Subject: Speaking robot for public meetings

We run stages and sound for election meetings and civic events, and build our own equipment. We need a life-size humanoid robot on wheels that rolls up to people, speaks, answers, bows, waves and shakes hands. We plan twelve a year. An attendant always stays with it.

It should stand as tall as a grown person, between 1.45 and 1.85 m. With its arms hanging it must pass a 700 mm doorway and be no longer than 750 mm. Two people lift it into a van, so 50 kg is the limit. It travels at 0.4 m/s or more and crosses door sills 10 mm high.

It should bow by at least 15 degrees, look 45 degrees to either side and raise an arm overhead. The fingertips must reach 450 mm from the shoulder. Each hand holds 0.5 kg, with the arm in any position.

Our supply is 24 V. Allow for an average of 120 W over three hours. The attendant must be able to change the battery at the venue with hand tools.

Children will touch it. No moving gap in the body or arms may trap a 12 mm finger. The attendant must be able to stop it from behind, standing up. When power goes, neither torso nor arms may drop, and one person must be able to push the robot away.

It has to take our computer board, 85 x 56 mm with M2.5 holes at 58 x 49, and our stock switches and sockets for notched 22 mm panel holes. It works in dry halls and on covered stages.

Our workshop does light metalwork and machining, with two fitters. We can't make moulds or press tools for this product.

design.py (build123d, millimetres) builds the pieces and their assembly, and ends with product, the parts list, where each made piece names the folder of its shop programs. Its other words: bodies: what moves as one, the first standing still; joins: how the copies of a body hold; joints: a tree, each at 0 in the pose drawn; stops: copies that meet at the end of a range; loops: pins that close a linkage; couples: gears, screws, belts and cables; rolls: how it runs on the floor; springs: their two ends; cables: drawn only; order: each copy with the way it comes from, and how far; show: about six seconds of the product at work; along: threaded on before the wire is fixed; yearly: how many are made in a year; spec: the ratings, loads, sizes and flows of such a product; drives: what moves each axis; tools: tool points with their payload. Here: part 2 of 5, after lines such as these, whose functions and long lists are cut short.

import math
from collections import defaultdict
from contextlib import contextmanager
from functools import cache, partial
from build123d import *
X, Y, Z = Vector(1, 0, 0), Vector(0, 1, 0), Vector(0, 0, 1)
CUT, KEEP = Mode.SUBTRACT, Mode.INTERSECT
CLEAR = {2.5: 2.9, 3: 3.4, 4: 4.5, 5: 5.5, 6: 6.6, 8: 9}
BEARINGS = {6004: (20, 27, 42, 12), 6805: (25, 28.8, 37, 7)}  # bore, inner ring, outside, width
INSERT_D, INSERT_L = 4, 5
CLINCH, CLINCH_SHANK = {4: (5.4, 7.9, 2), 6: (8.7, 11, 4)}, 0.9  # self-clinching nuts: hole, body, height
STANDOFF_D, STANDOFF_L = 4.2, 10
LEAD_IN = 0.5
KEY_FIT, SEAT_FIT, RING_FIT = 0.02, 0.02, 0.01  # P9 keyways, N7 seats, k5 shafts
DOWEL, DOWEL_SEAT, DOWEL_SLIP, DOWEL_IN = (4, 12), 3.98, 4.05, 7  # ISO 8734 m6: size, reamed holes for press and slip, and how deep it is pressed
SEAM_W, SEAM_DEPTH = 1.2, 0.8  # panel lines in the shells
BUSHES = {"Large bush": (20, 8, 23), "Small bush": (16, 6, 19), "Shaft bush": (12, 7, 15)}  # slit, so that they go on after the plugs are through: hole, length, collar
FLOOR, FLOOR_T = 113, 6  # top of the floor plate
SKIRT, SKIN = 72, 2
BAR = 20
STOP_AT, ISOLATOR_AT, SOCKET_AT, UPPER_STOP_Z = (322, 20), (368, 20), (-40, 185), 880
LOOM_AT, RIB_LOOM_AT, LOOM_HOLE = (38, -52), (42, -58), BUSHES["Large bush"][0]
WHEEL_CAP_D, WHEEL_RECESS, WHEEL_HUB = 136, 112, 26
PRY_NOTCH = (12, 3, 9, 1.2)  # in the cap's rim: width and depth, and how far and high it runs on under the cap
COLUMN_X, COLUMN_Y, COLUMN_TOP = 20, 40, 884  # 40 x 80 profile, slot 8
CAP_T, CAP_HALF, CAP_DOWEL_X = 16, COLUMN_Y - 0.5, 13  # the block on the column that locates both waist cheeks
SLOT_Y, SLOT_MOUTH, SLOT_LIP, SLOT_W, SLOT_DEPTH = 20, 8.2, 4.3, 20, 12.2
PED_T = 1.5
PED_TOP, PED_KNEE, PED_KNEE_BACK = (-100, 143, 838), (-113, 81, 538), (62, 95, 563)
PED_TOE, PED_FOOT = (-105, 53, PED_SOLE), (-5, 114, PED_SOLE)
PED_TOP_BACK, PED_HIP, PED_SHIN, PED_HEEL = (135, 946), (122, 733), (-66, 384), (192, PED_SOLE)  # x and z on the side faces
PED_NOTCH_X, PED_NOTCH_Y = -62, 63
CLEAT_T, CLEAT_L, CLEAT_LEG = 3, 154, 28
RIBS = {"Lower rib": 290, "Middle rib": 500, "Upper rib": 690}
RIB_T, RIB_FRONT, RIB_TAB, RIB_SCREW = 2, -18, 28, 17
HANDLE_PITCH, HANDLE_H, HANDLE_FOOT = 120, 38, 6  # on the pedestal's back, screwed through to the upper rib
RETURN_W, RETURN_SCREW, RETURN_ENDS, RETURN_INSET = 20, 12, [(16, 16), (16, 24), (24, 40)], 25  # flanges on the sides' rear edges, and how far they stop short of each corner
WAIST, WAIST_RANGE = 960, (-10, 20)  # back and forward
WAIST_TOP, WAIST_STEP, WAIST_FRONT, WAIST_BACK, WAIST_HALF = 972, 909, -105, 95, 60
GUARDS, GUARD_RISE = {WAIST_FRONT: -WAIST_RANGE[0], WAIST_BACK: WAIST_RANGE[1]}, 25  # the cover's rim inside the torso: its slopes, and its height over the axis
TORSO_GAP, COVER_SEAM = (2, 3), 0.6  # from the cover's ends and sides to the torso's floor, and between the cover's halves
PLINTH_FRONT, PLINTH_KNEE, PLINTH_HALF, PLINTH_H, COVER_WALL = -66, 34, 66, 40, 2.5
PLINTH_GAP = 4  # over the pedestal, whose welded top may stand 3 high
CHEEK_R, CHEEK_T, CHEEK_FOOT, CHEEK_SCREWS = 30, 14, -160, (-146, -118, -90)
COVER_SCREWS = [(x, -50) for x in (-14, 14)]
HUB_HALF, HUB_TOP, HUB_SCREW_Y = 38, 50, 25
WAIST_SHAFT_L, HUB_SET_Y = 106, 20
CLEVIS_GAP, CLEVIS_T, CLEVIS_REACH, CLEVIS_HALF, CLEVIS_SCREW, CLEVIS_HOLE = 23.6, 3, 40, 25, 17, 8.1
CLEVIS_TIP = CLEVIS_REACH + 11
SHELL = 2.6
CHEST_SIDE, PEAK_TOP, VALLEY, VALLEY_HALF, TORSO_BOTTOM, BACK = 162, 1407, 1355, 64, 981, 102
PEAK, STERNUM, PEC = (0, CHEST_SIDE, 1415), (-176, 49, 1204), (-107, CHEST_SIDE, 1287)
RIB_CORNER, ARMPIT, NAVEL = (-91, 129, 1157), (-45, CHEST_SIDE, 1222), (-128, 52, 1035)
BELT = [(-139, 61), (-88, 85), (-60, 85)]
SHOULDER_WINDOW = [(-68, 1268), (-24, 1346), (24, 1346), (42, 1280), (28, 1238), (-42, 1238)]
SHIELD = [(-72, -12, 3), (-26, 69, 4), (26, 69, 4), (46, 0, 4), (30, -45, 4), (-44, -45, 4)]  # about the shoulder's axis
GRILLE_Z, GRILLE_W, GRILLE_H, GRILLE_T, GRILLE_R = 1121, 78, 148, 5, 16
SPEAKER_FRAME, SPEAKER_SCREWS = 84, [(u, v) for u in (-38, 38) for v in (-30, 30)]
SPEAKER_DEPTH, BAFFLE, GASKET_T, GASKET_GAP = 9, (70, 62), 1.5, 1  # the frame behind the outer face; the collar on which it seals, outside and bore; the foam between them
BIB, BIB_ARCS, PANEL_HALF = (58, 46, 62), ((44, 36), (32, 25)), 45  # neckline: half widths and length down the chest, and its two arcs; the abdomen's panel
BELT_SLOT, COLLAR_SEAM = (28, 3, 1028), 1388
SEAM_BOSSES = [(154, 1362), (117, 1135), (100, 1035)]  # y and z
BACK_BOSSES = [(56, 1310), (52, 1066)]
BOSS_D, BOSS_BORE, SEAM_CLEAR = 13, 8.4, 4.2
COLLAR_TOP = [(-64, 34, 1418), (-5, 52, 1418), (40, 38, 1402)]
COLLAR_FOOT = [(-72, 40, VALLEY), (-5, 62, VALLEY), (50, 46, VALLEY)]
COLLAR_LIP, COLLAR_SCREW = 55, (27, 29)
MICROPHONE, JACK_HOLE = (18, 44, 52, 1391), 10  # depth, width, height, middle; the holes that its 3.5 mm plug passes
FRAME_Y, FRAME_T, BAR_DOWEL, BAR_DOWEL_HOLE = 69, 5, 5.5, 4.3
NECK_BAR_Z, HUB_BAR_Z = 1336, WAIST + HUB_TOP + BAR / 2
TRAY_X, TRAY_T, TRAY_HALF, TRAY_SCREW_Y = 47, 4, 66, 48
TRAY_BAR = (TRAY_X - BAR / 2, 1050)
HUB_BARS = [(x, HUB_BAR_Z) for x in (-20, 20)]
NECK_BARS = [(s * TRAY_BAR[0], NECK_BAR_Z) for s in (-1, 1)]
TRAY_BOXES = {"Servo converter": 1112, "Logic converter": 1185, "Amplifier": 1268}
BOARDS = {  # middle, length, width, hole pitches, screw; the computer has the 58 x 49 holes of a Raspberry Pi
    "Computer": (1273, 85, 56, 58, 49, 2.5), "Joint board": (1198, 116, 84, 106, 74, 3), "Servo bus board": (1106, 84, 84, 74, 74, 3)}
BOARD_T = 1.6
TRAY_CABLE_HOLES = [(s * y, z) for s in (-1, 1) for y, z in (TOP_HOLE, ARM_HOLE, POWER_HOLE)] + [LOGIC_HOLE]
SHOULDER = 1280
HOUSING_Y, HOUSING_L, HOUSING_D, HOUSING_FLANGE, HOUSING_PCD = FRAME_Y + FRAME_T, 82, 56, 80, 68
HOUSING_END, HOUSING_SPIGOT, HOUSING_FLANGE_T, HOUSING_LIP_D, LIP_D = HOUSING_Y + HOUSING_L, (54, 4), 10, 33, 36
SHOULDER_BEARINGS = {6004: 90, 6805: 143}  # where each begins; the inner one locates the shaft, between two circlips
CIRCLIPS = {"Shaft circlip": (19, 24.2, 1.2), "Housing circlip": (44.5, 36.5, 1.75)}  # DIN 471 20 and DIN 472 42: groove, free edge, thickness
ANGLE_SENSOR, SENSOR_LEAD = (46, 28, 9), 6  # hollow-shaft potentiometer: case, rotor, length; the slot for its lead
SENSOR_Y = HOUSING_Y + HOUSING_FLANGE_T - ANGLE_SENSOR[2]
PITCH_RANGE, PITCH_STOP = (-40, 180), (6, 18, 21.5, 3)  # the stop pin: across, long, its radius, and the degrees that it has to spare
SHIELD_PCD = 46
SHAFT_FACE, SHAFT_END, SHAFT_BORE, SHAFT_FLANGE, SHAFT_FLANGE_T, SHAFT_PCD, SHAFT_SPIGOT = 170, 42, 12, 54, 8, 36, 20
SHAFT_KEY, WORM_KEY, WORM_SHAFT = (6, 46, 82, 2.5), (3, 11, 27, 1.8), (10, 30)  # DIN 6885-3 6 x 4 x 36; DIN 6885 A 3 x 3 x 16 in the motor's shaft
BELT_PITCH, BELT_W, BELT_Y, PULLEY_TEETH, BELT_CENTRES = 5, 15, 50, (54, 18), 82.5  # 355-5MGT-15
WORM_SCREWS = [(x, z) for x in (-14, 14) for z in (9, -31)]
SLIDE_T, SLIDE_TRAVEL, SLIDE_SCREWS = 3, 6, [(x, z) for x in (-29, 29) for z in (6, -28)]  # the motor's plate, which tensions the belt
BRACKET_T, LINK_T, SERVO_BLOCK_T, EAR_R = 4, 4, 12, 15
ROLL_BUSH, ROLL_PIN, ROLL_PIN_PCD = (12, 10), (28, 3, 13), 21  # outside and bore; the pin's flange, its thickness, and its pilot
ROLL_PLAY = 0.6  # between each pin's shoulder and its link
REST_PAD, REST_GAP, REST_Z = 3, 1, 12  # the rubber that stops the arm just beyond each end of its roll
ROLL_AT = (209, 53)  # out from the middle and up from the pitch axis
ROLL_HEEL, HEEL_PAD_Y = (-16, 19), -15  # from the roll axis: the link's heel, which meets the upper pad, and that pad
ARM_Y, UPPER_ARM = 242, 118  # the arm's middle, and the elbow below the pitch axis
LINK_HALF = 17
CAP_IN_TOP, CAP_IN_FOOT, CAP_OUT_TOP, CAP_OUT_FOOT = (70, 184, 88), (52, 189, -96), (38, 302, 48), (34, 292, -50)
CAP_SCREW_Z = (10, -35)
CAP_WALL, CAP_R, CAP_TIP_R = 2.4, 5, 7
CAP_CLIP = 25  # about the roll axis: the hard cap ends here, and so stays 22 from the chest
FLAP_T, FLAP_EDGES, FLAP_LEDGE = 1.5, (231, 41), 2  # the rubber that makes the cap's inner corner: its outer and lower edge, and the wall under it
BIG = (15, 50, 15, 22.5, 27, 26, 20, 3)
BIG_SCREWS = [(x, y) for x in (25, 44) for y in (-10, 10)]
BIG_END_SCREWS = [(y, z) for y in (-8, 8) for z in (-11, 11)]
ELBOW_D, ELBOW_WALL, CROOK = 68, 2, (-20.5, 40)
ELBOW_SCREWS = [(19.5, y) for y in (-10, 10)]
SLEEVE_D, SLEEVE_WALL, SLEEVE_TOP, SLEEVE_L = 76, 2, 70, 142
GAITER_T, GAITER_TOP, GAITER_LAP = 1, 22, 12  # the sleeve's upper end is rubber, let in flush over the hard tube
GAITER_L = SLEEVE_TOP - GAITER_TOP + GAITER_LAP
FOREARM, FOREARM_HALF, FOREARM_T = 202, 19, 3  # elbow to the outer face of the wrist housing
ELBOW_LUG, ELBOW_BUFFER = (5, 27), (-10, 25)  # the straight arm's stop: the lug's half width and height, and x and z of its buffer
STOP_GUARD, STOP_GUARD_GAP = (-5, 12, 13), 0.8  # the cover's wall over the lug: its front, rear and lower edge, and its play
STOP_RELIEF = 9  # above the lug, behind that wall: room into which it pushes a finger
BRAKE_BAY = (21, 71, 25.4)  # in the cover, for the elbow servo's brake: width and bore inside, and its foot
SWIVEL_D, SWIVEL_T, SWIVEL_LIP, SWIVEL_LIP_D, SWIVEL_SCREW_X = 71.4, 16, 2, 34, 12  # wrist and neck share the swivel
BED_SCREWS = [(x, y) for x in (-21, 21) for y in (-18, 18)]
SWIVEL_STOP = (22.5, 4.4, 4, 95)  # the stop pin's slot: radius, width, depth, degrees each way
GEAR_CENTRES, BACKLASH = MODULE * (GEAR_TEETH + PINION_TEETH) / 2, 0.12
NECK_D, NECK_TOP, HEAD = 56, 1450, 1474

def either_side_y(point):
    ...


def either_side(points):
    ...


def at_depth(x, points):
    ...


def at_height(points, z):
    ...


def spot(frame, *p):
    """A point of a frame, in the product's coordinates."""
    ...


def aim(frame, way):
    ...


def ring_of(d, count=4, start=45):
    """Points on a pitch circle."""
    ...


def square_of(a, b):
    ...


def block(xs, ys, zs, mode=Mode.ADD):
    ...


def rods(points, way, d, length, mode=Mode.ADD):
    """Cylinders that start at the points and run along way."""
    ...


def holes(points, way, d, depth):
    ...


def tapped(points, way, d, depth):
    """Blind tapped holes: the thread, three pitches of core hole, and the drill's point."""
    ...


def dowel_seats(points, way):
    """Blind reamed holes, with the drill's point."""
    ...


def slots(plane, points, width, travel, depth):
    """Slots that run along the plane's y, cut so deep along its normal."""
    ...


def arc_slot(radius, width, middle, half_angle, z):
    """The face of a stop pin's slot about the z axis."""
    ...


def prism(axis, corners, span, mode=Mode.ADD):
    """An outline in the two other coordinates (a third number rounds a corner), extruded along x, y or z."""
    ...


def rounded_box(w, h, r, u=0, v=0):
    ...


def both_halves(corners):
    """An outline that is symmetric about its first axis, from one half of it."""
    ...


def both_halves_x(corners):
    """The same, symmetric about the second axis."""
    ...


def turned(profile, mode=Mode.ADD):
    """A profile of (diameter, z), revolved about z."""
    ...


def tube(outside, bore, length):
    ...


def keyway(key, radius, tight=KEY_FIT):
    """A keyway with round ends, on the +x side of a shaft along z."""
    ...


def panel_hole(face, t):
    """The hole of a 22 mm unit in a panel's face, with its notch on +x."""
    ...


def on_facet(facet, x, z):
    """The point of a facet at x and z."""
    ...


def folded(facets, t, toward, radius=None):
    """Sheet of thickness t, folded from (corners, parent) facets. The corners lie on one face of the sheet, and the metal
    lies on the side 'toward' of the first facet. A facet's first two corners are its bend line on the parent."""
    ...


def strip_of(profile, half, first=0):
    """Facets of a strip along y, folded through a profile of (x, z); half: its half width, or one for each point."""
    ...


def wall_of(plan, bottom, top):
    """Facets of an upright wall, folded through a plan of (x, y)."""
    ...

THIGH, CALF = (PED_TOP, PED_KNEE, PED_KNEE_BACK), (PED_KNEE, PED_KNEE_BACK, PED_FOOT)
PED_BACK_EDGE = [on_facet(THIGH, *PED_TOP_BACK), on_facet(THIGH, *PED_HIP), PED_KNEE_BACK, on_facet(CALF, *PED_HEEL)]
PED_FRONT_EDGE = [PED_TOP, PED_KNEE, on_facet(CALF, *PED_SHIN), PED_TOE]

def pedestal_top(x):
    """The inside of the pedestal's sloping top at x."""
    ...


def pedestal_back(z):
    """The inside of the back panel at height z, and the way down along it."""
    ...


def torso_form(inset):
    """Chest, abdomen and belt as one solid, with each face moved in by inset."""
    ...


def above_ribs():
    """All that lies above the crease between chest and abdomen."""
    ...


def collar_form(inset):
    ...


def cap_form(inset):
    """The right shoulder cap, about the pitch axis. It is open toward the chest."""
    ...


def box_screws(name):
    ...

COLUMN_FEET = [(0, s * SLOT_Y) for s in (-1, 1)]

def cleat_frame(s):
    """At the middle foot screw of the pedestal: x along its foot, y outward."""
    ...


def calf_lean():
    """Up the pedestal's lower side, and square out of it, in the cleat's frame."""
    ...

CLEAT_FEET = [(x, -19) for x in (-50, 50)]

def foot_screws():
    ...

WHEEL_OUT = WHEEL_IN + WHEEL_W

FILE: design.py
@cache
def make_wheel_cap():
    """White disc, with four hooks that snap into the groove of the wheel's recess, and let go over a ramp of 45 degrees."""
    face, catch = WHEEL_OUT - 2, WHEEL_OUT - 18
    with BuildPart() as p:
        turned([(WHEEL_RECESS - 3.6, catch - 3.8), (WHEEL_RECESS - 1.4, catch - 3.8), (WHEEL_RECESS + 1.6, catch - 1.2), (WHEEL_RECESS + 1.6, catch - 0.8), (WHEEL_RECESS - 0.4, catch + 0.2),
                (WHEEL_RECESS - 0.4, face), (WHEEL_RECESS - 3.6, face)])
        for xs, ys in (((6, 70), (6, 70)), ((-70, -6), (6, 70)), ((6, 70), (-70, -6)), ((-70, -6), (-70, -6))):
            block(xs, ys, (0, face), CUT)
        turned([(0, face), (WHEEL_CAP_D, face), (WHEEL_CAP_D, face + 1.5), (WHEEL_CAP_D - 6, face + 3), (0, face + 3)])
        width, depth, reach, height = PRY_NOTCH
        block((8, 8 + width), (-WHEEL_CAP_D, depth - WHEEL_CAP_D / 2), (face, face + 3), CUT)
        block((8, 8 + width), (-WHEEL_CAP_D, reach - WHEEL_CAP_D / 2), (face, face + height), CUT)
    return p.part


# ================================================================ column and pedestal

def column_section():
    """Outline and void of the 40 x 80 slotted profile."""
    m, w, floor = SLOT_MOUTH / 2, SLOT_W / 2, 4
    slot = [(-m, 0), (-m, SLOT_LIP), (-w, SLOT_LIP), (-w, SLOT_DEPTH - 6), (-floor, SLOT_DEPTH), (floor, SLOT_DEPTH), (w, SLOT_DEPTH - 6), (w, SLOT_LIP), (m, SLOT_LIP), (m, 0)]
    half = [(COLUMN_X - 2, -COLUMN_Y), (COLUMN_X, 2 - COLUMN_Y), *[(COLUMN_X - d, y + u) for y in (-SLOT_Y, SLOT_Y) for u, d in slot],
            (COLUMN_X, COLUMN_Y - 2), (COLUMN_X - 2, COLUMN_Y), *[(-u, COLUMN_Y - d) for u, d in slot]]
    void = [(16, -6.5), (16, 6.5), (11.5, 6.5), (5, 12.5), (-5, 12.5), (-11.5, 6.5)]
    return half + [(-x, -y) for x, y in half], void + [(-x, -y) for x, y in void]


@cache
def make_column():
    outer, void = column_section()
    with BuildPart() as p:
        prism("z", outer, (FLOOR, COLUMN_TOP))
        prism("z", void, (FLOOR, COLUMN_TOP), CUT)
        tapped(at_height(COLUMN_FEET, FLOOR), Z, 8, 20)
        tapped(at_height(COLUMN_FEET, COLUMN_TOP), -Z, 8, 20)
    return p.part


def cap_dowels(s):
    return [(u * CAP_DOWEL_X, s * CAP_HALF, COLUMN_TOP + CAP_T / 2) for u in (-1, 1)]


@cache
def make_column_cap():
    with BuildPart() as p:
        block((-COLUMN_X, COLUMN_X), (-CAP_HALF, CAP_HALF), (COLUMN_TOP, COLUMN_TOP + CAP_T))
        holes(at_height(COLUMN_FEET, COLUMN_TOP), Z, CLEAR[8], CAP_T)
        for s in (-1, 1):
            dowel_seats(cap_dowels(s), -s * Y)
    return p.part


@cache
def make_pedestal_front():
    """The sloping top, with its notch for the waist, and the three front facets."""
    edge = [PED_BACK_EDGE[0], *PED_FRONT_EDGE]
    with BuildPart() as p:
        add(folded(strip_of([c[::2] for c in edge], [c[1] for c in edge]), PED_T, Z))
        slope = (Vector(PED_BACK_EDGE[0]) - Vector(PED_TOP)).project_to_plane(Plane.XZ).normalized()
        with BuildSketch(Plane((PED_NOTCH_X, 0, pedestal_top(PED_NOTCH_X)), x_dir=slope, z_dir=slope.cross(Y))):
            with Locations((150, 0)):
                RectangleRounded(300, 2 * PED_NOTCH_Y, 2)
        extrude(amount=3, both=True, mode=CUT)
    return p.part


def back_runs():
    """For each facet of the back panel: its upper and lower corner on the right, and the way out of it."""
    corners = list(map(Vector, PED_BACK_EDGE))
    return [(a, b, (b - a).cross(Y).normalized() * math.copysign(1, (b - a).cross(Y).X)) for a, b in zip(corners, corners[1:])]


def return_edge():
    """The side's rear edge, one thickness inside the back panel."""
    outs = [out for *_, out in back_runs()]
    mitres = [(a + b) / (1 + a.dot(b)) for a, b in zip(outs[:1] + outs, outs + outs[-1:])]
    knee, heel = Vector(PED_KNEE) - Vector(PED_KNEE_BACK), Vector(PED_FOOT) - Vector(PED_BACK_EDGE[3])
    top = Vector(PED_TOP) - Vector(PED_BACK_EDGE[0])
    hip = Vector(PED_BACK_EDGE[1]) - mitres[1] * PED_T
    slid = lambda corner, way, out: Vector(corner) - way * (PED_T / way.dot(out))
    return [slid(PED_BACK_EDGE[0], top, outs[0]), Vector(on_facet(THIGH, hip.X, hip.Z)), slid(PED_KNEE_BACK, knee, outs[1]), slid(PED_KNEE_BACK, knee, outs[2]), slid(PED_BACK_EDGE[3], heel, outs[2])]


def returns():
    """For each flange of the right side: the ends of its bend line, and the ways inward along it and out of the back."""
    top, hip, above, below, heel = return_edge()
    runs = []
    for (a, b), (*_, out), (first, last) in zip(((top, hip), (hip, above), (below, heel)), back_runs(), RETURN_ENDS):
        down = (b - a).normalized()
        inward = down.cross(out)
        runs.append((a + down * first, b - down * last, inward * -math.copysign(1, inward.Y), out))
    return runs


def return_screws(s):
    """For each flange, its screws on the inner face of the back panel, and their way out."""
    side = lambda p: Vector(p.X, s * p.Y, p.Z)
    return [([side(p + (q - p).normalized() * RETURN_INSET + inward * RETURN_SCREW + out * PED_T) for p, q in ((a, b), (b, a))], out) for a, b, inward, out in returns()]


@cache
def make_right_pedestal_side():
    (top, knee, shin, toe), (top_back, hip, above, below, heel) = PED_FRONT_EDGE, map(tuple, return_edge())
    flanges = [([tuple(a), tuple(b), (*(b + inward * RETURN_W), 4), (*(a + inward * RETURN_W), 4)], parent) for (a, b, inward, _), parent in zip(returns(), (0, 0, 1))]
    with BuildPart() as p:
        add(folded([([top, top_back, hip, above, knee], -1), ([knee, below, heel, PED_FOOT, shin], 0), ([shin, PED_FOOT, toe], 1), *flanges], PED_T, Y))
        holes([spot(cleat_frame(1), c) for c in foot_screws()], -aim(cleat_frame(1), calf_lean()[1]), CLEAR[4], PED_T)
        for points, out in return_screws(1):
            holes(points, -out, CLINCH[4][0], PED_T)
    return p.part


@cache
def make_left_pedestal_side():
    with BuildPart() as p:
        add(mirror(make_right_pedestal_side(), Plane.XZ, mode=Mode.PRIVATE))
    return p.part


def rib_flange(z):
    """Where a rib at z meets the back panel, the way that its flange runs, the way out, and the flange's half width."""
    at, down = pedestal_back(z)
    run = down if down.X > 0 else -down
    return at, run, Y.cross(down) * -1, on_facet(CALF if z < PED_KNEE[2] else THIGH, at.X, z)[1] - RETURN_W - 7


def rib_screws(z):
    at, run, out, half = rib_flange(z)
    return [at + run * RIB_SCREW + Y * s * (half - 10) for s in (-1, 1)]


def handle_face():
    """On the back panel's face, over the upper rib's flange."""
    at, run, out, _ = rib_flange(RIBS["Upper rib"])
    return Plane(at + run * RIB_SCREW + out * PED_T, x_dir=Y, z_dir=out)


def handle_screws(z):
    return [handle_face().from_local_coords((s * HANDLE_PITCH / 2, 0, z)) for s in (-1, 1)]


def upper_stop():
    """On the back panel's face, where the attendant's hand finds the second stop button."""
    at, down = pedestal_back(UPPER_STOP_Z)
    out = back_runs()[0][2]
    return Plane(at + out * PED_T, x_dir=down, z_dir=out)


@cache
def make_pedestal_back():
    with BuildPart() as p:
        add(folded(strip_of([c[::2] for c in PED_BACK_EDGE], [c[1] - 0.4 for c in PED_BACK_EDGE]), PED_T, X))
        for z in RIBS.values():
            holes(rib_screws(z), rib_flange(z)[2], CLEAR[4], PED_T)
        for points, out in return_screws(-1) + return_screws(1):
            holes(points, out, CLEAR[4] + 0.3, PED_T)
        add(panel_hole(upper_stop(), PED_T), mode=CUT)
        holes(handle_screws(0), -handle_face().z_dir, CLEAR[6], PED_T)
    return p.part


def rib(z):
    """A shelf round the column, with a tab on the column's back and a flange for the back panel."""
    at, run, out, half = rib_flange(z)
    tab, notch = COLUMN_Y - 8, COLUMN_Y + 1
    shelf = both_halves([(COLUMN_X, notch, z), (RIB_FRONT, notch, z, 3), (RIB_FRONT, half + 4, z, 5), (at.X, half + 4, z)])
    up = 1 if run.Z > 0 else -1
    flange = [tuple(at + Y * s * half + run * k * RIB_TAB) for s, k in ((-1, 0), (1, 0), (1, 1), (-1, 1))]
    foot = [(COLUMN_X, s * tab, z + up * k * RIB_TAB) for s, k in ((-1, 0), (1, 0), (1, 1), (-1, 1))]
    with BuildPart() as p:
        add(folded([(shelf, -1), (flange, 0), (foot, 0)], RIB_T, Z * up))
        holes(rib_screws(z), -out, CLINCH[4][0], RIB_T)
        holes([(COLUMN_X, s * SLOT_Y, z + up * RIB_SCREW) for s in (-1, 1)], X, CLEAR[6], RIB_T)
        holes([(*RIB_LOOM_AT, z)], Z * up, LOOM_HOLE, RIB_T)
    return p.part


@cache
def make_lower_rib():
    return rib(RIBS["Lower rib"])


@cache
def make_middle_rib():
    return rib(RIBS["Middle rib"])


@cache
def make_upper_rib():
    with BuildPart() as p:
        add(rib(RIBS["Upper rib"]))
        holes(handle_screws(-PED_T), -handle_face().z_dir, CLINCH[6][0], RIB_T)
    return p.part


@cache
def make_foot_cleat():
    (up, out), h = calf_lean(), CLEAT_L / 2
    leg = [tuple(X * s * h + up * k * CLEAT_LEG) for s, k in ((-1, 0), (1, 0), (1, 1), (-1, 1))]
    with BuildPart() as p:
        add(folded([([(-h, 0, 0), (h, 0, 0), (h, -CLEAT_LEG, 0, 3), (-h, -CLEAT_LEG, 0, 3)], -1), (leg, 0)], CLEAT_T, Z, 4))
        holes(at_height(CLEAT_FEET, 0), Z, CLEAR[4], CLEAT_T)
        holes(foot_screws(), -out, CLINCH[4][0], PED_T + CLEAT_T)
    return p.part


# ================================================================ waist

@cache
def make_waist_cheek():
    """About the waist axis; z runs outward from the column's face, and y is up."""
    outside, width = BEARINGS[6004][2] - SEAT_FIT, BEARINGS[6004][3]
    with BuildPart() as p:
        prism("z", [(-CHEEK_R, 0), (-CHEEK_R, -50, 20), (-COLUMN_X, -75, 20), (-COLUMN_X, CHEEK_FOOT, 6), (COLUMN_X, CHEEK_FOOT, 6), (COLUMN_X, -75, 20), (CHEEK_R, -50, 20), (CHEEK_R, 0)], (0, CHEEK_T))
        rods([(0, 0, 0)], Z, 2 * CHEEK_R, CHEEK_T)
        turned([(0, 0), (outside + 2 * LEAD_IN, 0), (outside, LEAD_IN), (outside, width), (LIP_D, width), (LIP_D, CHEEK_T), (0, CHEEK_T)], CUT)
        holes([(0, y, 0) for y in CHEEK_SCREWS], Z, CLEAR[6], CHEEK_T)
        holes(at_height(COVER_SCREWS, 0), Z, 4, CHEEK_T)
        holes([(x, z - WAIST, 0) for x, _, z in cap_dowels(1)], Z, DOWEL_SLIP, CHEEK_T)
    return p.part


@cache
def make_waist_hub():
    """About the waist axis, which is z; y is up."""
    bore = BEARINGS[6004][0]
    with BuildPart() as p:
        prism("z", [(-CHEEK_R, HUB_TOP, 1), (-CHEEK_R, -CHEEK_R, 24), (CHEEK_R, -CHEEK_R, 1), (CHEEK_R, HUB_TOP, 1)], (-HUB_HALF, HUB_HALF))
        turned([(0, -HUB_HALF), (bore, -HUB_HALF), (bore, HUB_HALF - LEAD_IN), (bore + 2 * LEAD_IN, HUB_HALF), (0, HUB_HALF)], CUT)
        tapped([(x, HUB_TOP, s * HUB_SCREW_Y) for x, _ in HUB_BARS for s in (-1, 1)], -Y, 5, 12)
        tapped([(CHEEK_R, s * CLEVIS_SCREW, -SLOT_Y) for s in (-1, 1)], -X, 6, 14)
        holes([(-CHEEK_R, 0, s * HUB_SET_Y) for s in (-1, 1)], X, 6, CHEEK_R)
    return p.part


def waist_shaft_profile():
    d, h = BEARINGS[6004][0] - 0.02, WAIST_SHAFT_L / 2
    return [(d - 2, -h), (d, 1 - h), (d, h - 1), (d - 2, h)]


WAIST_FLAT = (9, HUB_SET_Y + 6)  # from the axis, half length


@cache
def make_waist_shaft():
    with BuildPart() as p:
        turned([(0, -WAIST_SHAFT_L / 2), *waist_shaft_profile(), (0, WAIST_SHAFT_L / 2)])
        block((-12, -WAIST_FLAT[0]), (-12, 12), (-WAIST_FLAT[1], WAIST_FLAT[1]), CUT)  # flat for the set screws
    return p.part


@cache
def make_actuator_clevis():
    """Its web stands on x = 0; the pin runs along y."""
    g = CLEVIS_GAP / 2 + CLEVIS_T
    with BuildPart() as p:
        add(folded(wall_of([(CLEVIS_TIP, g), (0, g), (0, -g), (CLEVIS_TIP, -g)], -CLEVIS_HALF, CLEVIS_HALF), CLEVIS_T, -Y))
        holes([(0, 0, s * CLEVIS_SCREW) for s in (-1, 1)], X, CLEAR[6], CLEVIS_T)
        holes([(CLEVIS_REACH, -g, 0)], Y, CLEVIS_HOLE, 2 * g)
    return p.part


def waist_guard(end, inset):
    """The cover's rim toward x = end: an arc about the waist axis, between side walls that reach through the torso's floor at every lean."""
    half, top, slope = WAIST_HALF - inset, WAIST + GUARD_RISE + inset, math.tan(math.radians(GUARDS[end]))
    with BuildPart(mode=Mode.PRIVATE) as sector:
        rods([(0, -half, WAIST)], Y, 2 * math.hypot(abs(end) - inset, WAIST_TOP - WAIST), 2 * half)
        prism("y", [(0, WAIST_TOP), (2 * end, WAIST_TOP), (2 * end, top + 2 * abs(end) * slope), (0, top)], (-half, half), KEEP)
    return sector.part


@cache
def make_right_waist_cover():
    w, seat = COVER_WALL, lambda x, up=0: (x, pedestal_top(x) + PED_T * 1.1 + PLINTH_GAP + up)
    knee, apron = seat(PLINTH_KNEE, PLINTH_H), PED_TOP_BACK[0] - 1  # the apron closes the pedestal's notch behind the waist
    with BuildPart() as p:
        prism("y", [seat(PLINTH_FRONT), seat(apron), seat(apron, w), seat(WAIST_BACK, w), (WAIST_BACK, knee[1]), knee, seat(PLINTH_FRONT, PLINTH_H)], (-PLINTH_HALF, PLINTH_HALF))
        prism("y", [(WAIST_FRONT, WAIST_TOP), (WAIST_FRONT, WAIST_STEP, 3), (PLINTH_FRONT + 3, WAIST_STEP), seat(PLINTH_FRONT + 3, 10), seat(WAIST_BACK, 10), (WAIST_BACK, WAIST_TOP)], (-WAIST_HALF, WAIST_HALF))
        for inset, mode in ((0, Mode.ADD), (w, CUT)):
            for end in GUARDS:
                add(waist_guard(end, inset), mode=mode)
        inner = [(WAIST_FRONT + w, WAIST_TOP), (WAIST_FRONT + w, WAIST_STEP + w), (PLINTH_FRONT + 3 + w, WAIST_STEP + w), (PLINTH_FRONT + 3 + w, 800), (WAIST_BACK - w, 800), (WAIST_BACK - w, WAIST_TOP)]
        prism("y", inner, (w - WAIST_HALF, WAIST_HALF - w), CUT)
        a, b = PLINTH_FRONT + 3 + w, WAIST_BACK - w
        prism("y", [seat(a, -5), seat(b, -5), (b, knee[1] - 4), seat(PLINTH_KNEE, PLINTH_H - 4), seat(a, PLINTH_H - 4)], (w - PLINTH_HALF, PLINTH_HALF - w), CUT)
        points = [(x, COLUMN_Y + CHEEK_T, WAIST + z) for x, z in COVER_SCREWS]
        rods(points, Y, 12, PLINTH_HALF - COLUMN_Y - CHEEK_T)
        holes(points, Y, CLEAR[4], 20)
        holes([Vector(c) + Y * 4 for c in points], Y, BOSS_BORE, 20)
        split(bisect_by=Plane((0, COVER_SEAM / 2, 0), z_dir=Y))
    return p.part


@cache
def make_left_waist_cover():
    with BuildPart() as p:
        add(mirror(make_right_waist_cover(), Plane.XZ, mode=Mode.PRIVATE))
    return p.part


# ================================================================ torso frame

FRAME_BARS = [*HUB_BARS, TRAY_BAR, *NECK_BARS]
FRAME_DOWELS = [(x + BAR_DOWEL, z + BAR_DOWEL * (-1 if (x, z) in HUB_BARS else 1)) for x, z in FRAME_BARS]
MOTOR_Z = SHOULDER - BELT_CENTRES


@cache
def make_frame_side():
    """Lies in x and z, from y = 0."""
    top, foot = NECK_BAR_Z + BAR / 2, HUB_BAR_Z - BAR / 2
    with BuildPart() as p:
        prism("y", [(-32, foot, 3), (32, foot, 3), (TRAY_X, 1035, 10), (TRAY_X, top, 3), (-TRAY_X, top, 3), (-TRAY_X, 1245, 20), (-38, 1160, 20)], (0, FRAME_T))
        prism("y", rounded_box(46, 74, 12, 6, 1108), (0, FRAME_T), CUT)
        prism("y", rounded_box(38, 56, 4, 0, MOTOR_Z - 11), (0, FRAME_T), CUT)  # for the motor's shaft and screw heads
        for points, d in ((FRAME_BARS, CLEAR[5]), (FRAME_DOWELS, BAR_DOWEL_HOLE), ([(0, SHOULDER)], HOUSING_SPIGOT[0] + 0.2),
                          ([(x, SHOULDER + z) for x, z in ring_of(HOUSING_PCD)], 5), ([(x, MOTOR_Z + z) for x, z in SLIDE_SCREWS], 4)):
            holes([(x, 0, z) for x, z in points], Y, d, FRAME_T)
    return p.part


@cache
def make_motor_plate():
    """About the motor's shaft; y is up."""
    with BuildPart() as p:
        prism("z", rounded_box(74, 58, 4, 0, -11), (0, SLIDE_T))
        holes([(0, 0, 0)], Z, WORM_SHAFT[0] + 4, SLIDE_T)
        holes(at_height(WORM_SCREWS, 0), Z, CLEAR[4], SLIDE_T)
        add(slots(Plane.XY, SLIDE_SCREWS, CLEAR[4], SLIDE_TRAVEL, SLIDE_T), mode=CUT)
    return p.part


def cross_bar(d, spread):
    with BuildPart() as p:
        block((-BAR / 2, BAR / 2), (-FRAME_Y, FRAME_Y), (-BAR / 2, BAR / 2))
        for s in (-1, 1):
            tapped([(0, s * FRAME_Y, 0)], -s * Y, 5, 11)
            dowel_seats([(BAR_DOWEL, s * FRAME_Y, BAR_DOWEL)], -s * Y)
        for size, y in zip(d, spread):
            holes([(-BAR / 2, s * y, 0) for s in (-1, 1)], X, size, BAR)
    return p.part


@cache
def make_hub_bar():
    return cross_bar([CLEAR[5]], [HUB_SCREW_Y])


@cache
def make_cross_bar():
    return cross_bar([CLEAR[3], 4], [SWIVEL_SCREW_X, TRAY_SCREW_Y])


TRAY_BACK = TRAY_X + TRAY_T
TRAY_SCREWS = [(s * TRAY_SCREW_Y, z) for s in (-1, 1) for z in (TRAY_BAR[1], NECK_BAR_Z)]
BOARD_X = TRAY_X + STANDOFF_L


def board_holes(name):
    return square_of(*BOARDS[name][3:5])


@cache
def make_electronics_tray():
    low, high = TRAY_BAR[1] - BAR / 2, NECK_BAR_Z + BAR / 2
    standoffs = [(y, BOARDS[name][0] + z) for name in BOARDS for y, z in board_holes(name)]
    boxes = [(y, z) for name, z in TRAY_BOXES.items() for y, _ in box_screws(name)]
    with BuildPart() as p:
        prism("x", rounded_box(2 * TRAY_HALF, high - low, 4, 0, (low + high) / 2), (TRAY_X, TRAY_BACK))
        for points, d in ((TRAY_SCREWS, CLEAR[4]), (either_side(BACK_BOSSES) + boxes, 4), (standoffs, STANDOFF_D), (TRAY_CABLE_HOLES, BUSHES["Small bush"][0]),
                          (either_side([(SWIVEL_SCREW_X, NECK_BAR_Z)]), 7)):
            holes(at_depth(TRAY_X, points), X, d, TRAY_T)
    return p.part


def bare_board(name):
    _, length, width, _, _, screw = BOARDS[name]
    with BuildPart() as p:
        prism("z", rounded_box(length, width, 3), (0, BOARD_T))
        holes(at_height(board_holes(name), 0), Z, screw + 0.2, BOARD_T)
    return p.part


@cache
def make_joint_board():
    return bare_board("Joint board")


@cache
def make_servo_bus_board():
    return bare_board("Servo bus board")


# ================================================================ torso shells

def abdomen_face():
    """On the abdomen's front facet at the grille's middle: x is to the left, y up the facet, z outward."""
    up = (Vector(STERNUM) - Vector(NAVEL)).project_to_plane(Plane.XZ).normalized()
    return Plane(Vector(NAVEL[0], 0, NAVEL[2]) + up * ((GRILLE_Z - NAVEL[2]) / up.Z), x_dir=-Y, z_dir=-Y.cross(up))


def chest_face():
    """On the chest's upper facet, under the collar: x is to the left, y up the facet, z outward."""
    up = (Vector(PEAK) - Vector(STERNUM)).project_to_plane(Plane.XZ).normalized()
    return Plane(Vector(STERNUM[0], 0, STERNUM[2]) + up * ((VALLEY - STERNUM[2]) / up.Z), x_dir=-Y, z_dir=-Y.cross(up))


def belt_face(s):
    """On a slanted face of the belt, at its slot."""
    a, b = (Vector(x, s * y, BELT_SLOT[2]) for x, y in BELT[:2])
    return Plane((a + b) / 2, x_dir=b - a, z_dir=Z.cross(b - a) * s)


def panel_lines():
    """The sunk neckline with its arcs, the seams of the abdomen's panel, and the belt's slots."""
    (top, foot, length), up = BIB, abdomen_face().y_dir.Z
    low, high = ((z - GRILLE_Z) / up for z in (NAVEL[2] + 1, STERNUM[2] - 5))
    with BuildPart(mode=Mode.PRIVATE) as cuts:
        with BuildSketch(chest_face()):
            Polygon(*both_halves_x([(top, 4), (foot, -length)]), align=None)
        extrude(amount=SEAM_DEPTH, both=True)
        with BuildSketch(chest_face()):
            for half, drop in BIB_ARCS:
                SlotArc(ThreePointArc((-half, -4), (0, -4 - drop), (half, -4), mode=Mode.PRIVATE), SEAM_W)
        extrude(amount=-SEAM_DEPTH - 0.4)
        with BuildSketch(abdomen_face()):
            for inset, mode in ((0, Mode.ADD), (SEAM_W, CUT)):
                Polygon(*both_halves_x([(PANEL_HALF - inset, high - inset), (PANEL_HALF - inset, low - inset)]), align=None, mode=mode)
        extrude(amount=-SEAM_DEPTH)
        with BuildSketch(*map(belt_face, (-1, 1))):
            SlotOverall(*BELT_SLOT[:2])
        extrude(amount=-SHELL - 1)
    return cuts.part


def split_band(width):
    """The layer, width high, about the seam between chest and abdomen."""
    return above_ribs().moved(Pos(0, 0, -width / 2)) - above_ribs().moved(Pos(0, 0, width / 2))

@cache
def torso_shell():
    """The whole torso, before it is parted in four."""
    seams = either_side(SEAM_BOSSES)
    with BuildPart() as fittings:
        add((torso_form(0) - torso_form(7)) & split_band(6))  # flange on which chest and abdomen are bonded
        rods(at_depth(-14, seams), X, BOSS_D, 200)
        rods(at_depth(TRAY_BACK, either_side(BACK_BOSSES)), X, BOSS_D, 80)
        with Locations(abdomen_face()):
            with Locations(*at_height(SPEAKER_SCREWS, -SPEAKER_DEPTH)):
                Cylinder(4.2, SPEAKER_DEPTH, align=(Align.CENTER, Align.CENTER, Align.MIN))
            Cylinder(BAFFLE[0] / 2, SPEAKER_DEPTH - GASKET_GAP, align=(Align.CENTER, Align.CENTER, Align.MAX))
    with BuildPart() as floor:  # it closes the torso round the waist cover, and keeps fingers from the frame
        (ends, sides), layer = TORSO_GAP, (TORSO_BOTTOM - 2 * SHELL, TORSO_BOTTOM + SHELL)
        block((-200, 200), (-200, 200), layer)
        block((WAIST_FRONT - ends, WAIST_BACK + ends), (-WAIST_HALF - sides, WAIST_HALF + sides), layer, CUT)
    with BuildPart() as p:
        add(torso_form(0) - (torso_form(SHELL) - fittings.part - floor.part))
        prism("y", SHOULDER_WINDOW, (CHEST_SIDE - 4, CHEST_SIDE + 1), CUT)
        prism("y", SHOULDER_WINDOW, (-CHEST_SIDE - 1, 4 - CHEST_SIDE), CUT)
        holes([(0, 0, VALLEY - 6)], Z, NECK_D + 6, 10)
        holes([(-48, 0, VALLEY - 20)], Z, JACK_HOLE, 24)  # microphone lead
        rods(at_height(either_side_y(COLLAR_SCREW), VALLEY - 1), Z, 9, 15)
        holes(at_height(either_side_y(COLLAR_SCREW), VALLEY + 14), -Z, INSERT_D, INSERT_L)
        holes(at_height(either_side_y(COLLAR_SCREW), VALLEY + 14), -Z, CLEAR[3], 10)
        add(panel_lines(), mode=CUT)
        holes([abdomen_face().origin], -abdomen_face().z_dir, BAFFLE[1], SPEAKER_DEPTH)
        inside = [abdomen_face().from_local_coords((u, v, -SPEAKER_DEPTH)) for u, v in SPEAKER_SCREWS]
        holes(inside, abdomen_face().z_dir, INSERT_D, INSERT_L)
        holes(inside, abdomen_face().z_dir, CLEAR[3], INSERT_L + 1.5)
        holes(at_depth(0, seams), -X, INSERT_D, INSERT_L)
        holes(at_depth(-10, seams), X, CLEAR[3], 10)
        holes(at_depth(0, seams), X, SEAM_CLEAR, 10)
        holes(at_depth(4, seams), X, 7, 200)
        holes(at_depth(TRAY_BACK, either_side(BACK_BOSSES)), X, CLEAR[4], 10)
        holes(at_depth(TRAY_BACK + 4, either_side(BACK_BOSSES)), X, BOSS_BORE, 80)
        for z in (1100, 1240):  # vents
            for y in range(-36, 37, 9):
                prism("x", rounded_box(3.5, 50, 1.5, y, z), (BACK - 4, BACK + 1), CUT)
    return p.part


def torso_quarter(front, upper):
    with BuildPart() as p:
        add(torso_shell())
        split(bisect_by=Plane.YZ, keep=Keep.BOTTOM if front else Keep.TOP)
        add(above_ribs(), mode=KEEP if upper else CUT)
    return p.part


@cache
def make_chest_shell():
    return torso_quarter(True, True)


@cache
def make_abdomen_shell():
    return torso_quarter(True, False)


@cache
def make_upper_back_shell():
    return torso_quarter(False, True)


@cache
def make_lower_back_shell():
    return torso_quarter(False, False)


@cache
def make_speaker_grille():
    with BuildPart() as p:
        prism("z", rounded_box(GRILLE_W, GRILLE_H, GRILLE_R), (0, GRILLE_T))
        fillet(p.faces().sort_by(Axis.Z)[-1].edges(), 2.5)
        prism("z", rounded_box(GRILLE_W - 12, GRILLE_H - 22, GRILLE_R - 6), (0, GRILLE_T - 1.6), CUT)
        with BuildSketch():  # sound slots
            with GridLocations(0, 4.5, 1, 13):
                SlotOverall(GRILLE_W - 20, 2.5)
        extrude(amount=GRILLE_T, mode=CUT)
    return p.part


def collar_face():
    """On the collar's front at the microphone: x is to the right, z outward."""
    up = (Vector(COLLAR_TOP[0]) - Vector(COLLAR_FOOT[0])).project_to_plane(Plane.XZ).normalized()
    return Plane(Vector(COLLAR_FOOT[0][0], 0, VALLEY) + up * ((MICROPHONE[3] - VALLEY) / up.Z), x_dir=-Y, z_dir=-Y.cross(up))


@cache
def make_collar():
    posts = either_side_y(COLLAR_SCREW)
    with BuildPart() as pillars:
        rods(at_height(posts, VALLEY + 14), Z, 11, 60)
    with BuildPart() as seam:
        block((-100, COLLAR_FOOT[0][0] + 14), (-60, 60), (COLLAR_SEAM, COLLAR_SEAM + SEAM_W))
    with BuildPart() as p:
        add(collar_form(0) - (collar_form(SHELL) - pillars.part))
        with BuildSketch(Plane.XY.offset(VALLEY)):  # the lip along its foot
            Polygon(*both_halves([(COLLAR_FOOT[0][0] - 3, COLLAR_LIP), (COLLAR_FOOT[1][0], COLLAR_FOOT[1][1] + 1)]), align=None)
            Polygon(*both_halves([(COLLAR_FOOT[0][0] + 22, 38), (COLLAR_FOOT[1][0], 55)]), align=None, mode=CUT)
        extrude(amount=3, dir=Z)
        holes([(0, 0, VALLEY + 20)], Z, NECK_D + 4, 60)
        holes(at_height(posts, VALLEY + 14), Z, CLEAR[3], 10)
        holes(at_height(posts, VALLEY + 17), Z, 7, 60)
        holes([collar_face().origin], -collar_face().z_dir, JACK_HOLE, 4)
        add(seam.part - collar_form(SEAM_DEPTH), mode=CUT)
    return p.part


# ================================================================ shoulder, along z from the frame's middle; x is the housing's fore and aft

def housing_profile():
    (spigot, length), back, c = HOUSING_SPIGOT, HOUSING_Y + HOUSING_FLANGE_T, LEAD_IN
    return [(spigot - 2 * c, HOUSING_Y - length), (spigot, HOUSING_Y - length + c), (spigot, HOUSING_Y), (HOUSING_FLANGE, HOUSING_Y),
            (HOUSING_FLANGE, back), (HOUSING_D, back), (HOUSING_D, HOUSING_END - c), (HOUSING_D - 2 * c, HOUSING_END)]


def shoulder_seats(which, fit):
    """For each bearing: the diameter of its seat in the housing (2) or on the shaft (0), and where it begins and ends."""
    return [(BEARINGS[size][which] + fit, y, y + BEARINGS[size][3]) for size, y in SHOULDER_BEARINGS.items()]


def housing_bore():
    ((inner, _, b), (outer, d, e)), c = shoulder_seats(2, -SEAT_FIT), LEAD_IN
    room, mouth, floor = ANGLE_SENSOR[0] + 0.1, HOUSING_Y - HOUSING_SPIGOT[1], SENSOR_Y + ANGLE_SENSOR[2]
    return [(room + 2 * c, mouth), (room, mouth + c), (room, floor), (inner + 2 * c, floor), (inner, floor + c), (inner, b),
            (outer + 1, b), (outer + 1, d - 1), (outer, d), (outer, e), (HOUSING_LIP_D, e), (HOUSING_LIP_D, HOUSING_END)]


def circlip_groove(name):
    """Its diameter, and its two walls."""
    d, _, t = CIRCLIPS[name]
    return d, SHOULDER_BEARINGS[6004] - t - 0.1, SHOULDER_BEARINGS[6004]


PITCH_SLOT_DEPTH = HOUSING_END - SHAFT_FACE + PITCH_STOP[1] + 1
SENSOR_SLOT_DEPTH = SENSOR_Y + ANGLE_SENSOR[2] / 2 + 2 - HOUSING_Y + HOUSING_SPIGOT[1]
SHIELD_SCREWS = ring_of(SHIELD_PCD, 6, 30)[2:4]


def pitch_slot():
    d, _, radius, spare = PITCH_STOP
    return arc_slot(radius, d + 0.4, 0, (PITCH_RANGE[1] - PITCH_RANGE[0]) / 2 + spare, HOUSING_END)


def sensor_slot():
    with BuildSketch(Plane.XY.offset(HOUSING_Y - HOUSING_SPIGOT[1]), mode=Mode.PRIVATE) as slot:
        with Locations((-(HOUSING_FLANGE + ANGLE_SENSOR[0]) / 4, 0)):
            SlotOverall((HOUSING_FLANGE - ANGLE_SENSOR[0]) / 2 + 2 * SENSOR_LEAD, SENSOR_LEAD)
    return slot.sketch


@cache
def make_shoulder_housing():
    """Its +x is forward."""
    groove, a, b = circlip_groove("Housing circlip")
    with BuildPart() as p:
        turned(housing_profile() + housing_bore()[::-1])
        holes([(0, 0, a)], Z, groove, b - a)
        holes(at_height(ring_of(HOUSING_PCD), HOUSING_Y), Z, CLEAR[5], HOUSING_FLANGE_T)
        tapped(at_height(SHIELD_SCREWS, HOUSING_END), -Z, 3, 6)
        holes([(HOUSING_FLANGE / 2, 0, HOUSING_Y + HOUSING_FLANGE_T / 2)], -X, 4, HOUSING_FLANGE / 2)  # set screw for the angle sensor
        extrude(pitch_slot(), -PITCH_SLOT_DEPTH, mode=CUT)
        extrude(sensor_slot(), SENSOR_SLOT_DEPTH, mode=CUT)
    return p.part


def shaft_profile():
    ((inner, a, b), (outer, d, e)), c = shoulder_seats(0, RING_FIT), LEAD_IN
    end, back, spigot = inner - 0.03, SHAFT_FACE - SHAFT_FLANGE_T, SHAFT_SPIGOT - 0.1  # pulley and sensor slide on, the bearings are pressed
    return [(end - 2, SHAFT_END), (end, SHAFT_END + 1), (end, a - 4), (inner, a - 2), (inner, b), (outer - 0.5, b), (outer - 0.5, d - 2), (outer, d), (outer, e), (28.5, e), (28.5, back), (SHAFT_FLANGE, back),
            (SHAFT_FLANGE, SHAFT_FACE - c), (SHAFT_FLANGE - 2 * c, SHAFT_FACE), (spigot, SHAFT_FACE), (spigot, SHAFT_FACE + BRACKET_T - c), (spigot - 2 * c, SHAFT_FACE + BRACKET_T)]


def pitch_pin(s):
    """Where the stop pin stands in the flange of the right (1) or left (-1) shaft: it points forward in the middle of the range."""
    return ring_of(2 * PITCH_STOP[2], 1, s * (90 - sum(PITCH_RANGE) / 2) - 180)[0]


@cache
def make_shoulder_shaft():
    """Its keyway, on +x, is up while the arm hangs: the potentiometer is at mid-track with the arm level and forward, on either side."""
    groove, a, b = circlip_groove("Shaft circlip")
    with BuildPart() as p:
        turned([(SHAFT_BORE, SHAFT_END), *shaft_profile(), (SHAFT_BORE, SHAFT_FACE + BRACKET_T)])
        turned([(groove, a), (SHAFT_FLANGE, a), (SHAFT_FLANGE, b), (groove, b)], CUT)
        holes(at_height(ring_of(SHAFT_PCD), SHAFT_FACE), -Z, 4, SHAFT_FLANGE_T)
        holes(at_height(map(pitch_pin, (-1, 1)), SHAFT_FACE), -Z, PITCH_STOP[0] - SEAT_FIT, SHAFT_FLANGE_T)
        extrude(keyway(SHAFT_KEY, BEARINGS[6004][0] / 2), 4, mode=CUT)
    return p.part


@cache
def make_shoulder_shield():
    """Black plate that closes the chest's shoulder window; it lies in x and z, from y = 0."""
    with BuildPart() as way:  # of the stop pin
        rods([(0, 0, 0)], Y, SHAFT_FLANGE - 2, SKIN)
        prism("y", [(0, 0), (30, 41), (30, -41)], (0, SKIN), CUT)
    with BuildPart() as p:
        prism("y", SHIELD, (0, SKIN))
        holes([(0, 0, 0)], Y, 30, SKIN)
        add(way.part, mode=CUT)
        holes([(-x, 0, z) for x, z in SHIELD_SCREWS], Y, CLEAR[3], SKIN)
    return p.part


# ================================================================ arm: the right one, hanging, about the pitch axis

ROLL_SCREWS = [(ROLL_AT[0] + y, ROLL_AT[1] - x) for x, y in BIG_SCREWS]
LINK_FOOT = BIG[1] - UPPER_ARM


EAR_X = BIG[3] + SERVO_BLOCK_T + BRACKET_T  # the outer faces of the shoulder bracket
SERVO_BLOCK = ((ROLL_AT[0] + HEEL_PAD_Y - 5, ROLL_AT[0] + BIG[2]), (ROLL_AT[1] - BIG[1], ROLL_AT[1] - 20))  # in y and z
SERVO_BLOCK_SCREW = (ROLL_AT[0], sum(SERVO_BLOCK[1]) / 2)
PIN_SCREWS = [(ROLL_AT[0] + y, ROLL_AT[1] + z) for y, z in ring_of(ROLL_PIN_PCD, 2, 0)]


@cache
def make_shoulder_bracket():
    """A fork whose ears carry the arm on two pins; the roll servo hangs on one of them, and only turns the arm."""
    g, y, h, (ry, rz), r = EAR_X, SHAFT_FACE, 22, ROLL_AT, EAR_R
    ear = [(y, -h), (y, h), (y + 12, h), (ry - r, h + 10), (ry - r, rz + r, r - 1), (ry + r, rz + r, r - 1), (ry + r, 0, 6), (ry - r, -h, 6)]
    with BuildPart() as p:
        add(folded([([(-g, y, -h), (g, y, -h), (g, y, h), (-g, y, h)], -1), *[([(s * g, *c) for c in ear], 0) for s in (-1, 1)]], BRACKET_T, Y))
        holes([(x, y, z) for x, z in ring_of(SHAFT_PCD)], Y, CLEAR[4], BRACKET_T)
        holes([(0, y, 0)], Y, SHAFT_SPIGOT + 0.1, BRACKET_T)
        holes(at_depth(g, ROLL_SCREWS), -X, CLEAR[3] + 0.4, BRACKET_T)
        holes(at_depth(g, [SERVO_BLOCK_SCREW]), -X, CLEAR[4], BRACKET_T)
        holes([(-g, *ROLL_AT)], X, ROLL_PIN[2], 2 * g)
        holes(at_depth(-g, PIN_SCREWS), X, 3, 2 * g)
    return p.part


@cache
def make_servo_block():
    with BuildPart() as p:
        block((BIG[3], BIG[3] + SERVO_BLOCK_T), *SERVO_BLOCK)
        holes(at_depth(BIG[3], ROLL_SCREWS), X, CLEAR[3] + 0.4, SERVO_BLOCK_T)
        holes(at_depth(BIG[3], [SERVO_BLOCK_SCREW]), X, 4, SERVO_BLOCK_T)
    return p.part


def roll_pin_profile():
    """From the ear's outer face, inward along z."""
    (flange, t, pilot), journal, step, c = ROLL_PIN, ROLL_BUSH[1] - 0.02, EAR_X - BIG[4] - LINK_T - ROLL_PLAY, LEAD_IN
    return [(flange, -t), (flange, 0), (pilot - 0.03, 0), (pilot - 0.03, step), (journal, step), (journal, step + LINK_T - c), (journal - 2 * c, step + LINK_T)]


@cache
def make_roll_pin():
    profile = roll_pin_profile()
    with BuildPart() as p:
        turned([(0, profile[0][1]), *profile, (0, profile[-1][1])])
        holes(at_height(ring_of(ROLL_PIN_PCD, 2, 0), 0), -Z, CLEAR[3], ROLL_PIN[1])
    return p.part


@cache
def make_rear_arm_link():
    """An angle whose leg lies on a horn of the roll servo, and whose foot carries the elbow servo. Its inner edge and its heel meet the pads."""
    g, (ry, rz), a, b = BIG[4] + LINK_T, ROLL_AT, ARM_Y - LINK_HALF, ARM_Y + LINK_HALF
    heel, rest = (ry + ROLL_HEEL[0], rz + ROLL_HEEL[1], 2), SERVO_BLOCK[0][1] + REST_PAD + REST_GAP
    leg = [(a, LINK_FOOT), (b, LINK_FOOT), (b, rz - 6, 15), (ry + 10, rz + 14, 15), heel, (ry - 14, rz - 14, 12), (rest, rz - 14, 8), (rest, -10), (a, -30)]
    with BuildPart() as p:
        add(folded([([(3, a, LINK_FOOT, 2), (g, a, LINK_FOOT), (g, b, LINK_FOOT), (3, b, LINK_FOOT, 2)], -1), ([(g, *c) for c in leg], 0)], LINK_T, Z))
        holes([(g, ry + u, rz + v) for u, v in ring_of(BIG[6])], -X, CLEAR[3], LINK_T)
        holes([(g, ry, rz)], -X, ROLL_BUSH[0], LINK_T)
        holes([(g, ARM_Y, z) for z in CAP_SCREW_Z], -X, 4, LINK_T)
        holes([(x, ARM_Y + y, LINK_FOOT) for x, y in BIG_END_SCREWS + ELBOW_SCREWS if x > 0], Z, CLEAR[3], LINK_T)
    return p.part


@cache
def make_front_arm_link():
    with BuildPart() as p:
        add(mirror(make_rear_arm_link(), Plane.YZ, mode=Mode.PRIVATE))
    return p.part


def flap_zone(margin):
    with BuildPart(mode=Mode.PRIVATE) as zone:
        block((-100, 100), (150, FLAP_EDGES[0] + margin), (FLAP_EDGES[1] - margin, 120))
    return zone.part


@cache
def make_right_shoulder_cap():
    face = BIG[4] + LINK_T
    with BuildPart() as bosses:
        rods([(face, ARM_Y, z) for z in CAP_SCREW_Z], X, BOSS_D, 50)
        rods([(-face - 0.3, ARM_Y, CAP_SCREW_Z[0])], -X, 8, 50)
        add(flap_zone(3) - cap_form(FLAP_T + FLAP_LEDGE))
    with BuildPart() as corner:  # what would swing toward the chest
        block((-100, 100), (150, ROLL_AT[0]), (ROLL_AT[1], 120))
        holes([(-100, *ROLL_AT)], X, 2 * CAP_CLIP, 200)
    with BuildPart() as p:
        add(cap_form(0) - (cap_form(CAP_WALL) - bosses.part))
        prism("x", [CAP_IN_TOP[1:], (*CAP_IN_FOOT[1:], CAP_TIP_R), CAP_OUT_FOOT[1:], (320, CAP_OUT_FOOT[2]), (320, CAP_IN_TOP[2])], (-100, 100), KEEP)
        add(flap_zone(0.3) - cap_form(FLAP_T), mode=CUT)  # rebate for the flap
        add(corner.part, mode=CUT)
        w = ELBOW_D + 5
        prism("z", [(-w / 2, 150), (w / 2, 150), (w / 2, ARM_Y), (-w / 2, ARM_Y)], (-120, -42), CUT)
        holes([(0, ARM_Y, -120)], Z, w, 78)
        bay, reach = (size / 2 + ELBOW_WALL + 1 for size in BRAKE_BAY[:2])
        block((-bay, bay), (ARM_Y, ARM_Y + reach), (-120, -42), CUT)  # for the elbow cover's bay
        holes([(face, ARM_Y, z) for z in CAP_SCREW_Z], X, CLEAR[4], 50)
        holes([(face + 4, ARM_Y, z) for z in CAP_SCREW_Z], X, BOSS_BORE, 50)
    return p.part


@cache
def make_left_shoulder_cap():
    with BuildPart() as p:
        add(mirror(make_right_shoulder_cap(), Plane.XZ, mode=Mode.PRIVATE))
    return p.part


@cache
def make_shoulder_flap():
    """The cap's inner corner, which swings toward the chest as the arm lifts: thin rubber, which folds away from a finger."""
    (y, z), (top, foot, out) = FLAP_EDGES, map(Vector, (CAP_IN_TOP, CAP_IN_FOOT, CAP_OUT_TOP))
    ridge, rim = top + (out - top) * ((y - top.Y) / (out.Y - top.Y)), top + (foot - top) * ((z - top.Z) / (foot.Z - top.Z))
    corner = Plane(top, z_dir=(out - top).cross(foot - top)).intersect(Axis((0, y, z), X))
    rear, front = ([(s * c.X, c.Y, c.Z) for c in (top, ridge, corner, rim)] for s in (1, -1))
    with BuildPart() as p:
        add(folded([([*rear[:2], *front[1::-1]], -1), (rear, 0), (front, 0)], FLAP_T, -Z, CAP_R - FLAP_T))
    return p.part


def elbow_form(inset):
    r = ELBOW_D / 2 - inset
    with BuildPart(mode=Mode.PRIVATE) as form:
        rods([(0, 0, 0)], Z, 2 * r, BIG[1] + 24 + inset)
        block((-50, CROOK[0] + inset), (-50, 50), (-1, CROOK[1] + inset), CUT)  # the crook, into which the gaiter folds
        Sphere(r - 0.05)
    return form.part


@cache
def make_elbow_cover():
    """About the elbow axis: a black tube with a ball end, and a bay on each side, so that one cover and mirrored caps fit both arms."""
    top, (front, rear, low), (width, bore, foot) = BIG[1], STOP_GUARD, BRAKE_BAY
    with BuildPart() as bays:
        rods([(0, 0, foot)], Z, bore + 2 * ELBOW_WALL, top + 24 - foot)
        block((-width / 2 - ELBOW_WALL, width / 2 + ELBOW_WALL), (-50, 50), (0, 200), KEEP)
    with BuildPart() as rooms:  # open above, since the cover slides up over the brake
        rods([(0, 0, foot + ELBOW_WALL)], Z, bore, 100)
        block((-width / 2, width / 2), (-50, 50), (0, 200), KEEP)
    with BuildPart() as bosses:
        block((BIG[2] + 0.5, 40), (-16, 16), (top - 10, top))
    with BuildPart() as flats:  # for the forearm plates; the wall stays where each lug closes on its buffer, and keeps fingers out
        block((-40, 40), (BIG[4] - 0.5, 40), (-40, ELBOW_LUG[1] + 3.5))
        block((rear, 40), (BIG[4] - 0.5, 40), (low, ELBOW_LUG[1] + STOP_RELIEF))
        block((front, rear), (BIG[4] + FOREARM_T + STOP_GUARD_GAP, 40), (low, top), CUT)
    with BuildPart() as p:
        add(elbow_form(0))
        add(bays.part)
        add(elbow_form(ELBOW_WALL) - bosses.part, mode=CUT)
        add(rooms.part, mode=CUT)
        block((-40, 40), (-LINK_HALF - 1, LINK_HALF + 1), (top, 100), CUT)
        add([flats.part, mirror(flats.part, Plane.XZ, mode=Mode.PRIVATE)], mode=CUT)
        holes(at_height(ELBOW_SCREWS, top), -Z, INSERT_D, INSERT_L)
        holes(at_height(ELBOW_SCREWS, top), -Z, CLEAR[3], 10)
        block((-40, 0), (-3, 3), (-40, -9), CUT)  # slot for the forearm's lead
    return p.part


FOREARM_SCREWS = [(s * SWIVEL_SCREW_X, SWIVEL_T / 2 - FOREARM) for s in (-1, 1)]


@cache
def make_forearm_plate():
    """About the elbow axis, from y = 0. Its lug meets a buffer when the arm is straight."""
    half, top = ELBOW_LUG
    with BuildPart() as p:
        prism("y", both_halves_x([(FOREARM_HALF, -FOREARM, 2), (FOREARM_HALF, -34, 10), (14, -18, 10), (14, 0)]), (0, FOREARM_T))
        rods([(0, 0, 0)], Y, 28, FOREARM_T)
        prism("y", both_halves_x([(half, 0), (half, top, 2)]), (0, FOREARM_T))
        for z in (-70, -140):
            prism("y", rounded_box(16, 54, 7, 0, z), (0, FOREARM_T), CUT)
        holes([(x, 0, z) for x, z in ring_of(BIG[6]) + FOREARM_SCREWS], Y, CLEAR[3], FOREARM_T)
    return p.part


SLEEVE_SCREW = SLEEVE_L + SLEEVE_TOP - FOREARM + SWIVEL_T / 2


def sleeve_rebate():
    """The gaiter's seat."""
    d, shoulder = SLEEVE_D - 2 * GAITER_T - 0.1, SLEEVE_L - GAITER_LAP
    return [(SLEEVE_D, shoulder), (d, shoulder), (d, SLEEVE_L)]


@cache
def make_forearm_sleeve():
    with BuildPart() as p:
        turned([(SLEEVE_D - 2 * SLEEVE_WALL, 0), (SLEEVE_D, 0), *sleeve_rebate(), (SLEEVE_D - 2 * SLEEVE_WALL, SLEEVE_L)])
        holes([(SLEEVE_D / 2, 0, SLEEVE_SCREW)], -X, CLEAR[3], 4)
    return p.part


@cache
def make_elbow_gaiter():
    """Only this soft tube folds into the crook, and it gives way to a finger there."""
    return tube(SLEEVE_D, SLEEVE_D - 2 * GAITER_T, GAITER_L)


# ================================================================ swivel of wrist and neck: z runs inward from the housing's outer face

def swivel_slot():
    radius, width, _, angle = SWIVEL_STOP
    return arc_slot(radius, width, 180, angle, 0)


@cache
def make_swivel_housing():
    seat = BEARINGS[6805][2] - SEAT_FIT
    with BuildPart() as p:
        rods([(0, 0, 0)], Z, SWIVEL_D, SWIVEL_T)
        block((-40, 40), (-BIG[4], BIG[4]), (0, SWIVEL_T), KEEP)
        turned([(0, 0), (SWIVEL_LIP_D, 0), (SWIVEL_LIP_D, SWIVEL_LIP), (seat, SWIVEL_LIP), (seat, SWIVEL_T - LEAD_IN), (seat + 2 * LEAD_IN, SWIVEL_T), (0, SWIVEL_T)], CUT)
        holes(at_height(BED_SCREWS, 0), Z, 3, SWIVEL_T)
        holes([(GEAR_CENTRES, 0, 0)], Z, DOWEL_SEAT, SWIVEL_T)  # the pinion's pin, reamed in one set-up with the bearings' seat
        extrude(swivel_slot(), SWIVEL_STOP[2], mode=CUT)
        for s in (-1, 1):
            tapped([(u * SWIVEL_SCREW_X, s * BIG[4], SWIVEL_T / 2) for u in (-1, 1)], -s * Y, 3, 7)
        tapped([(SWIVEL_D / 2, 0, SWIVEL_T / 2)], -X, 3, 7)
    return p.part
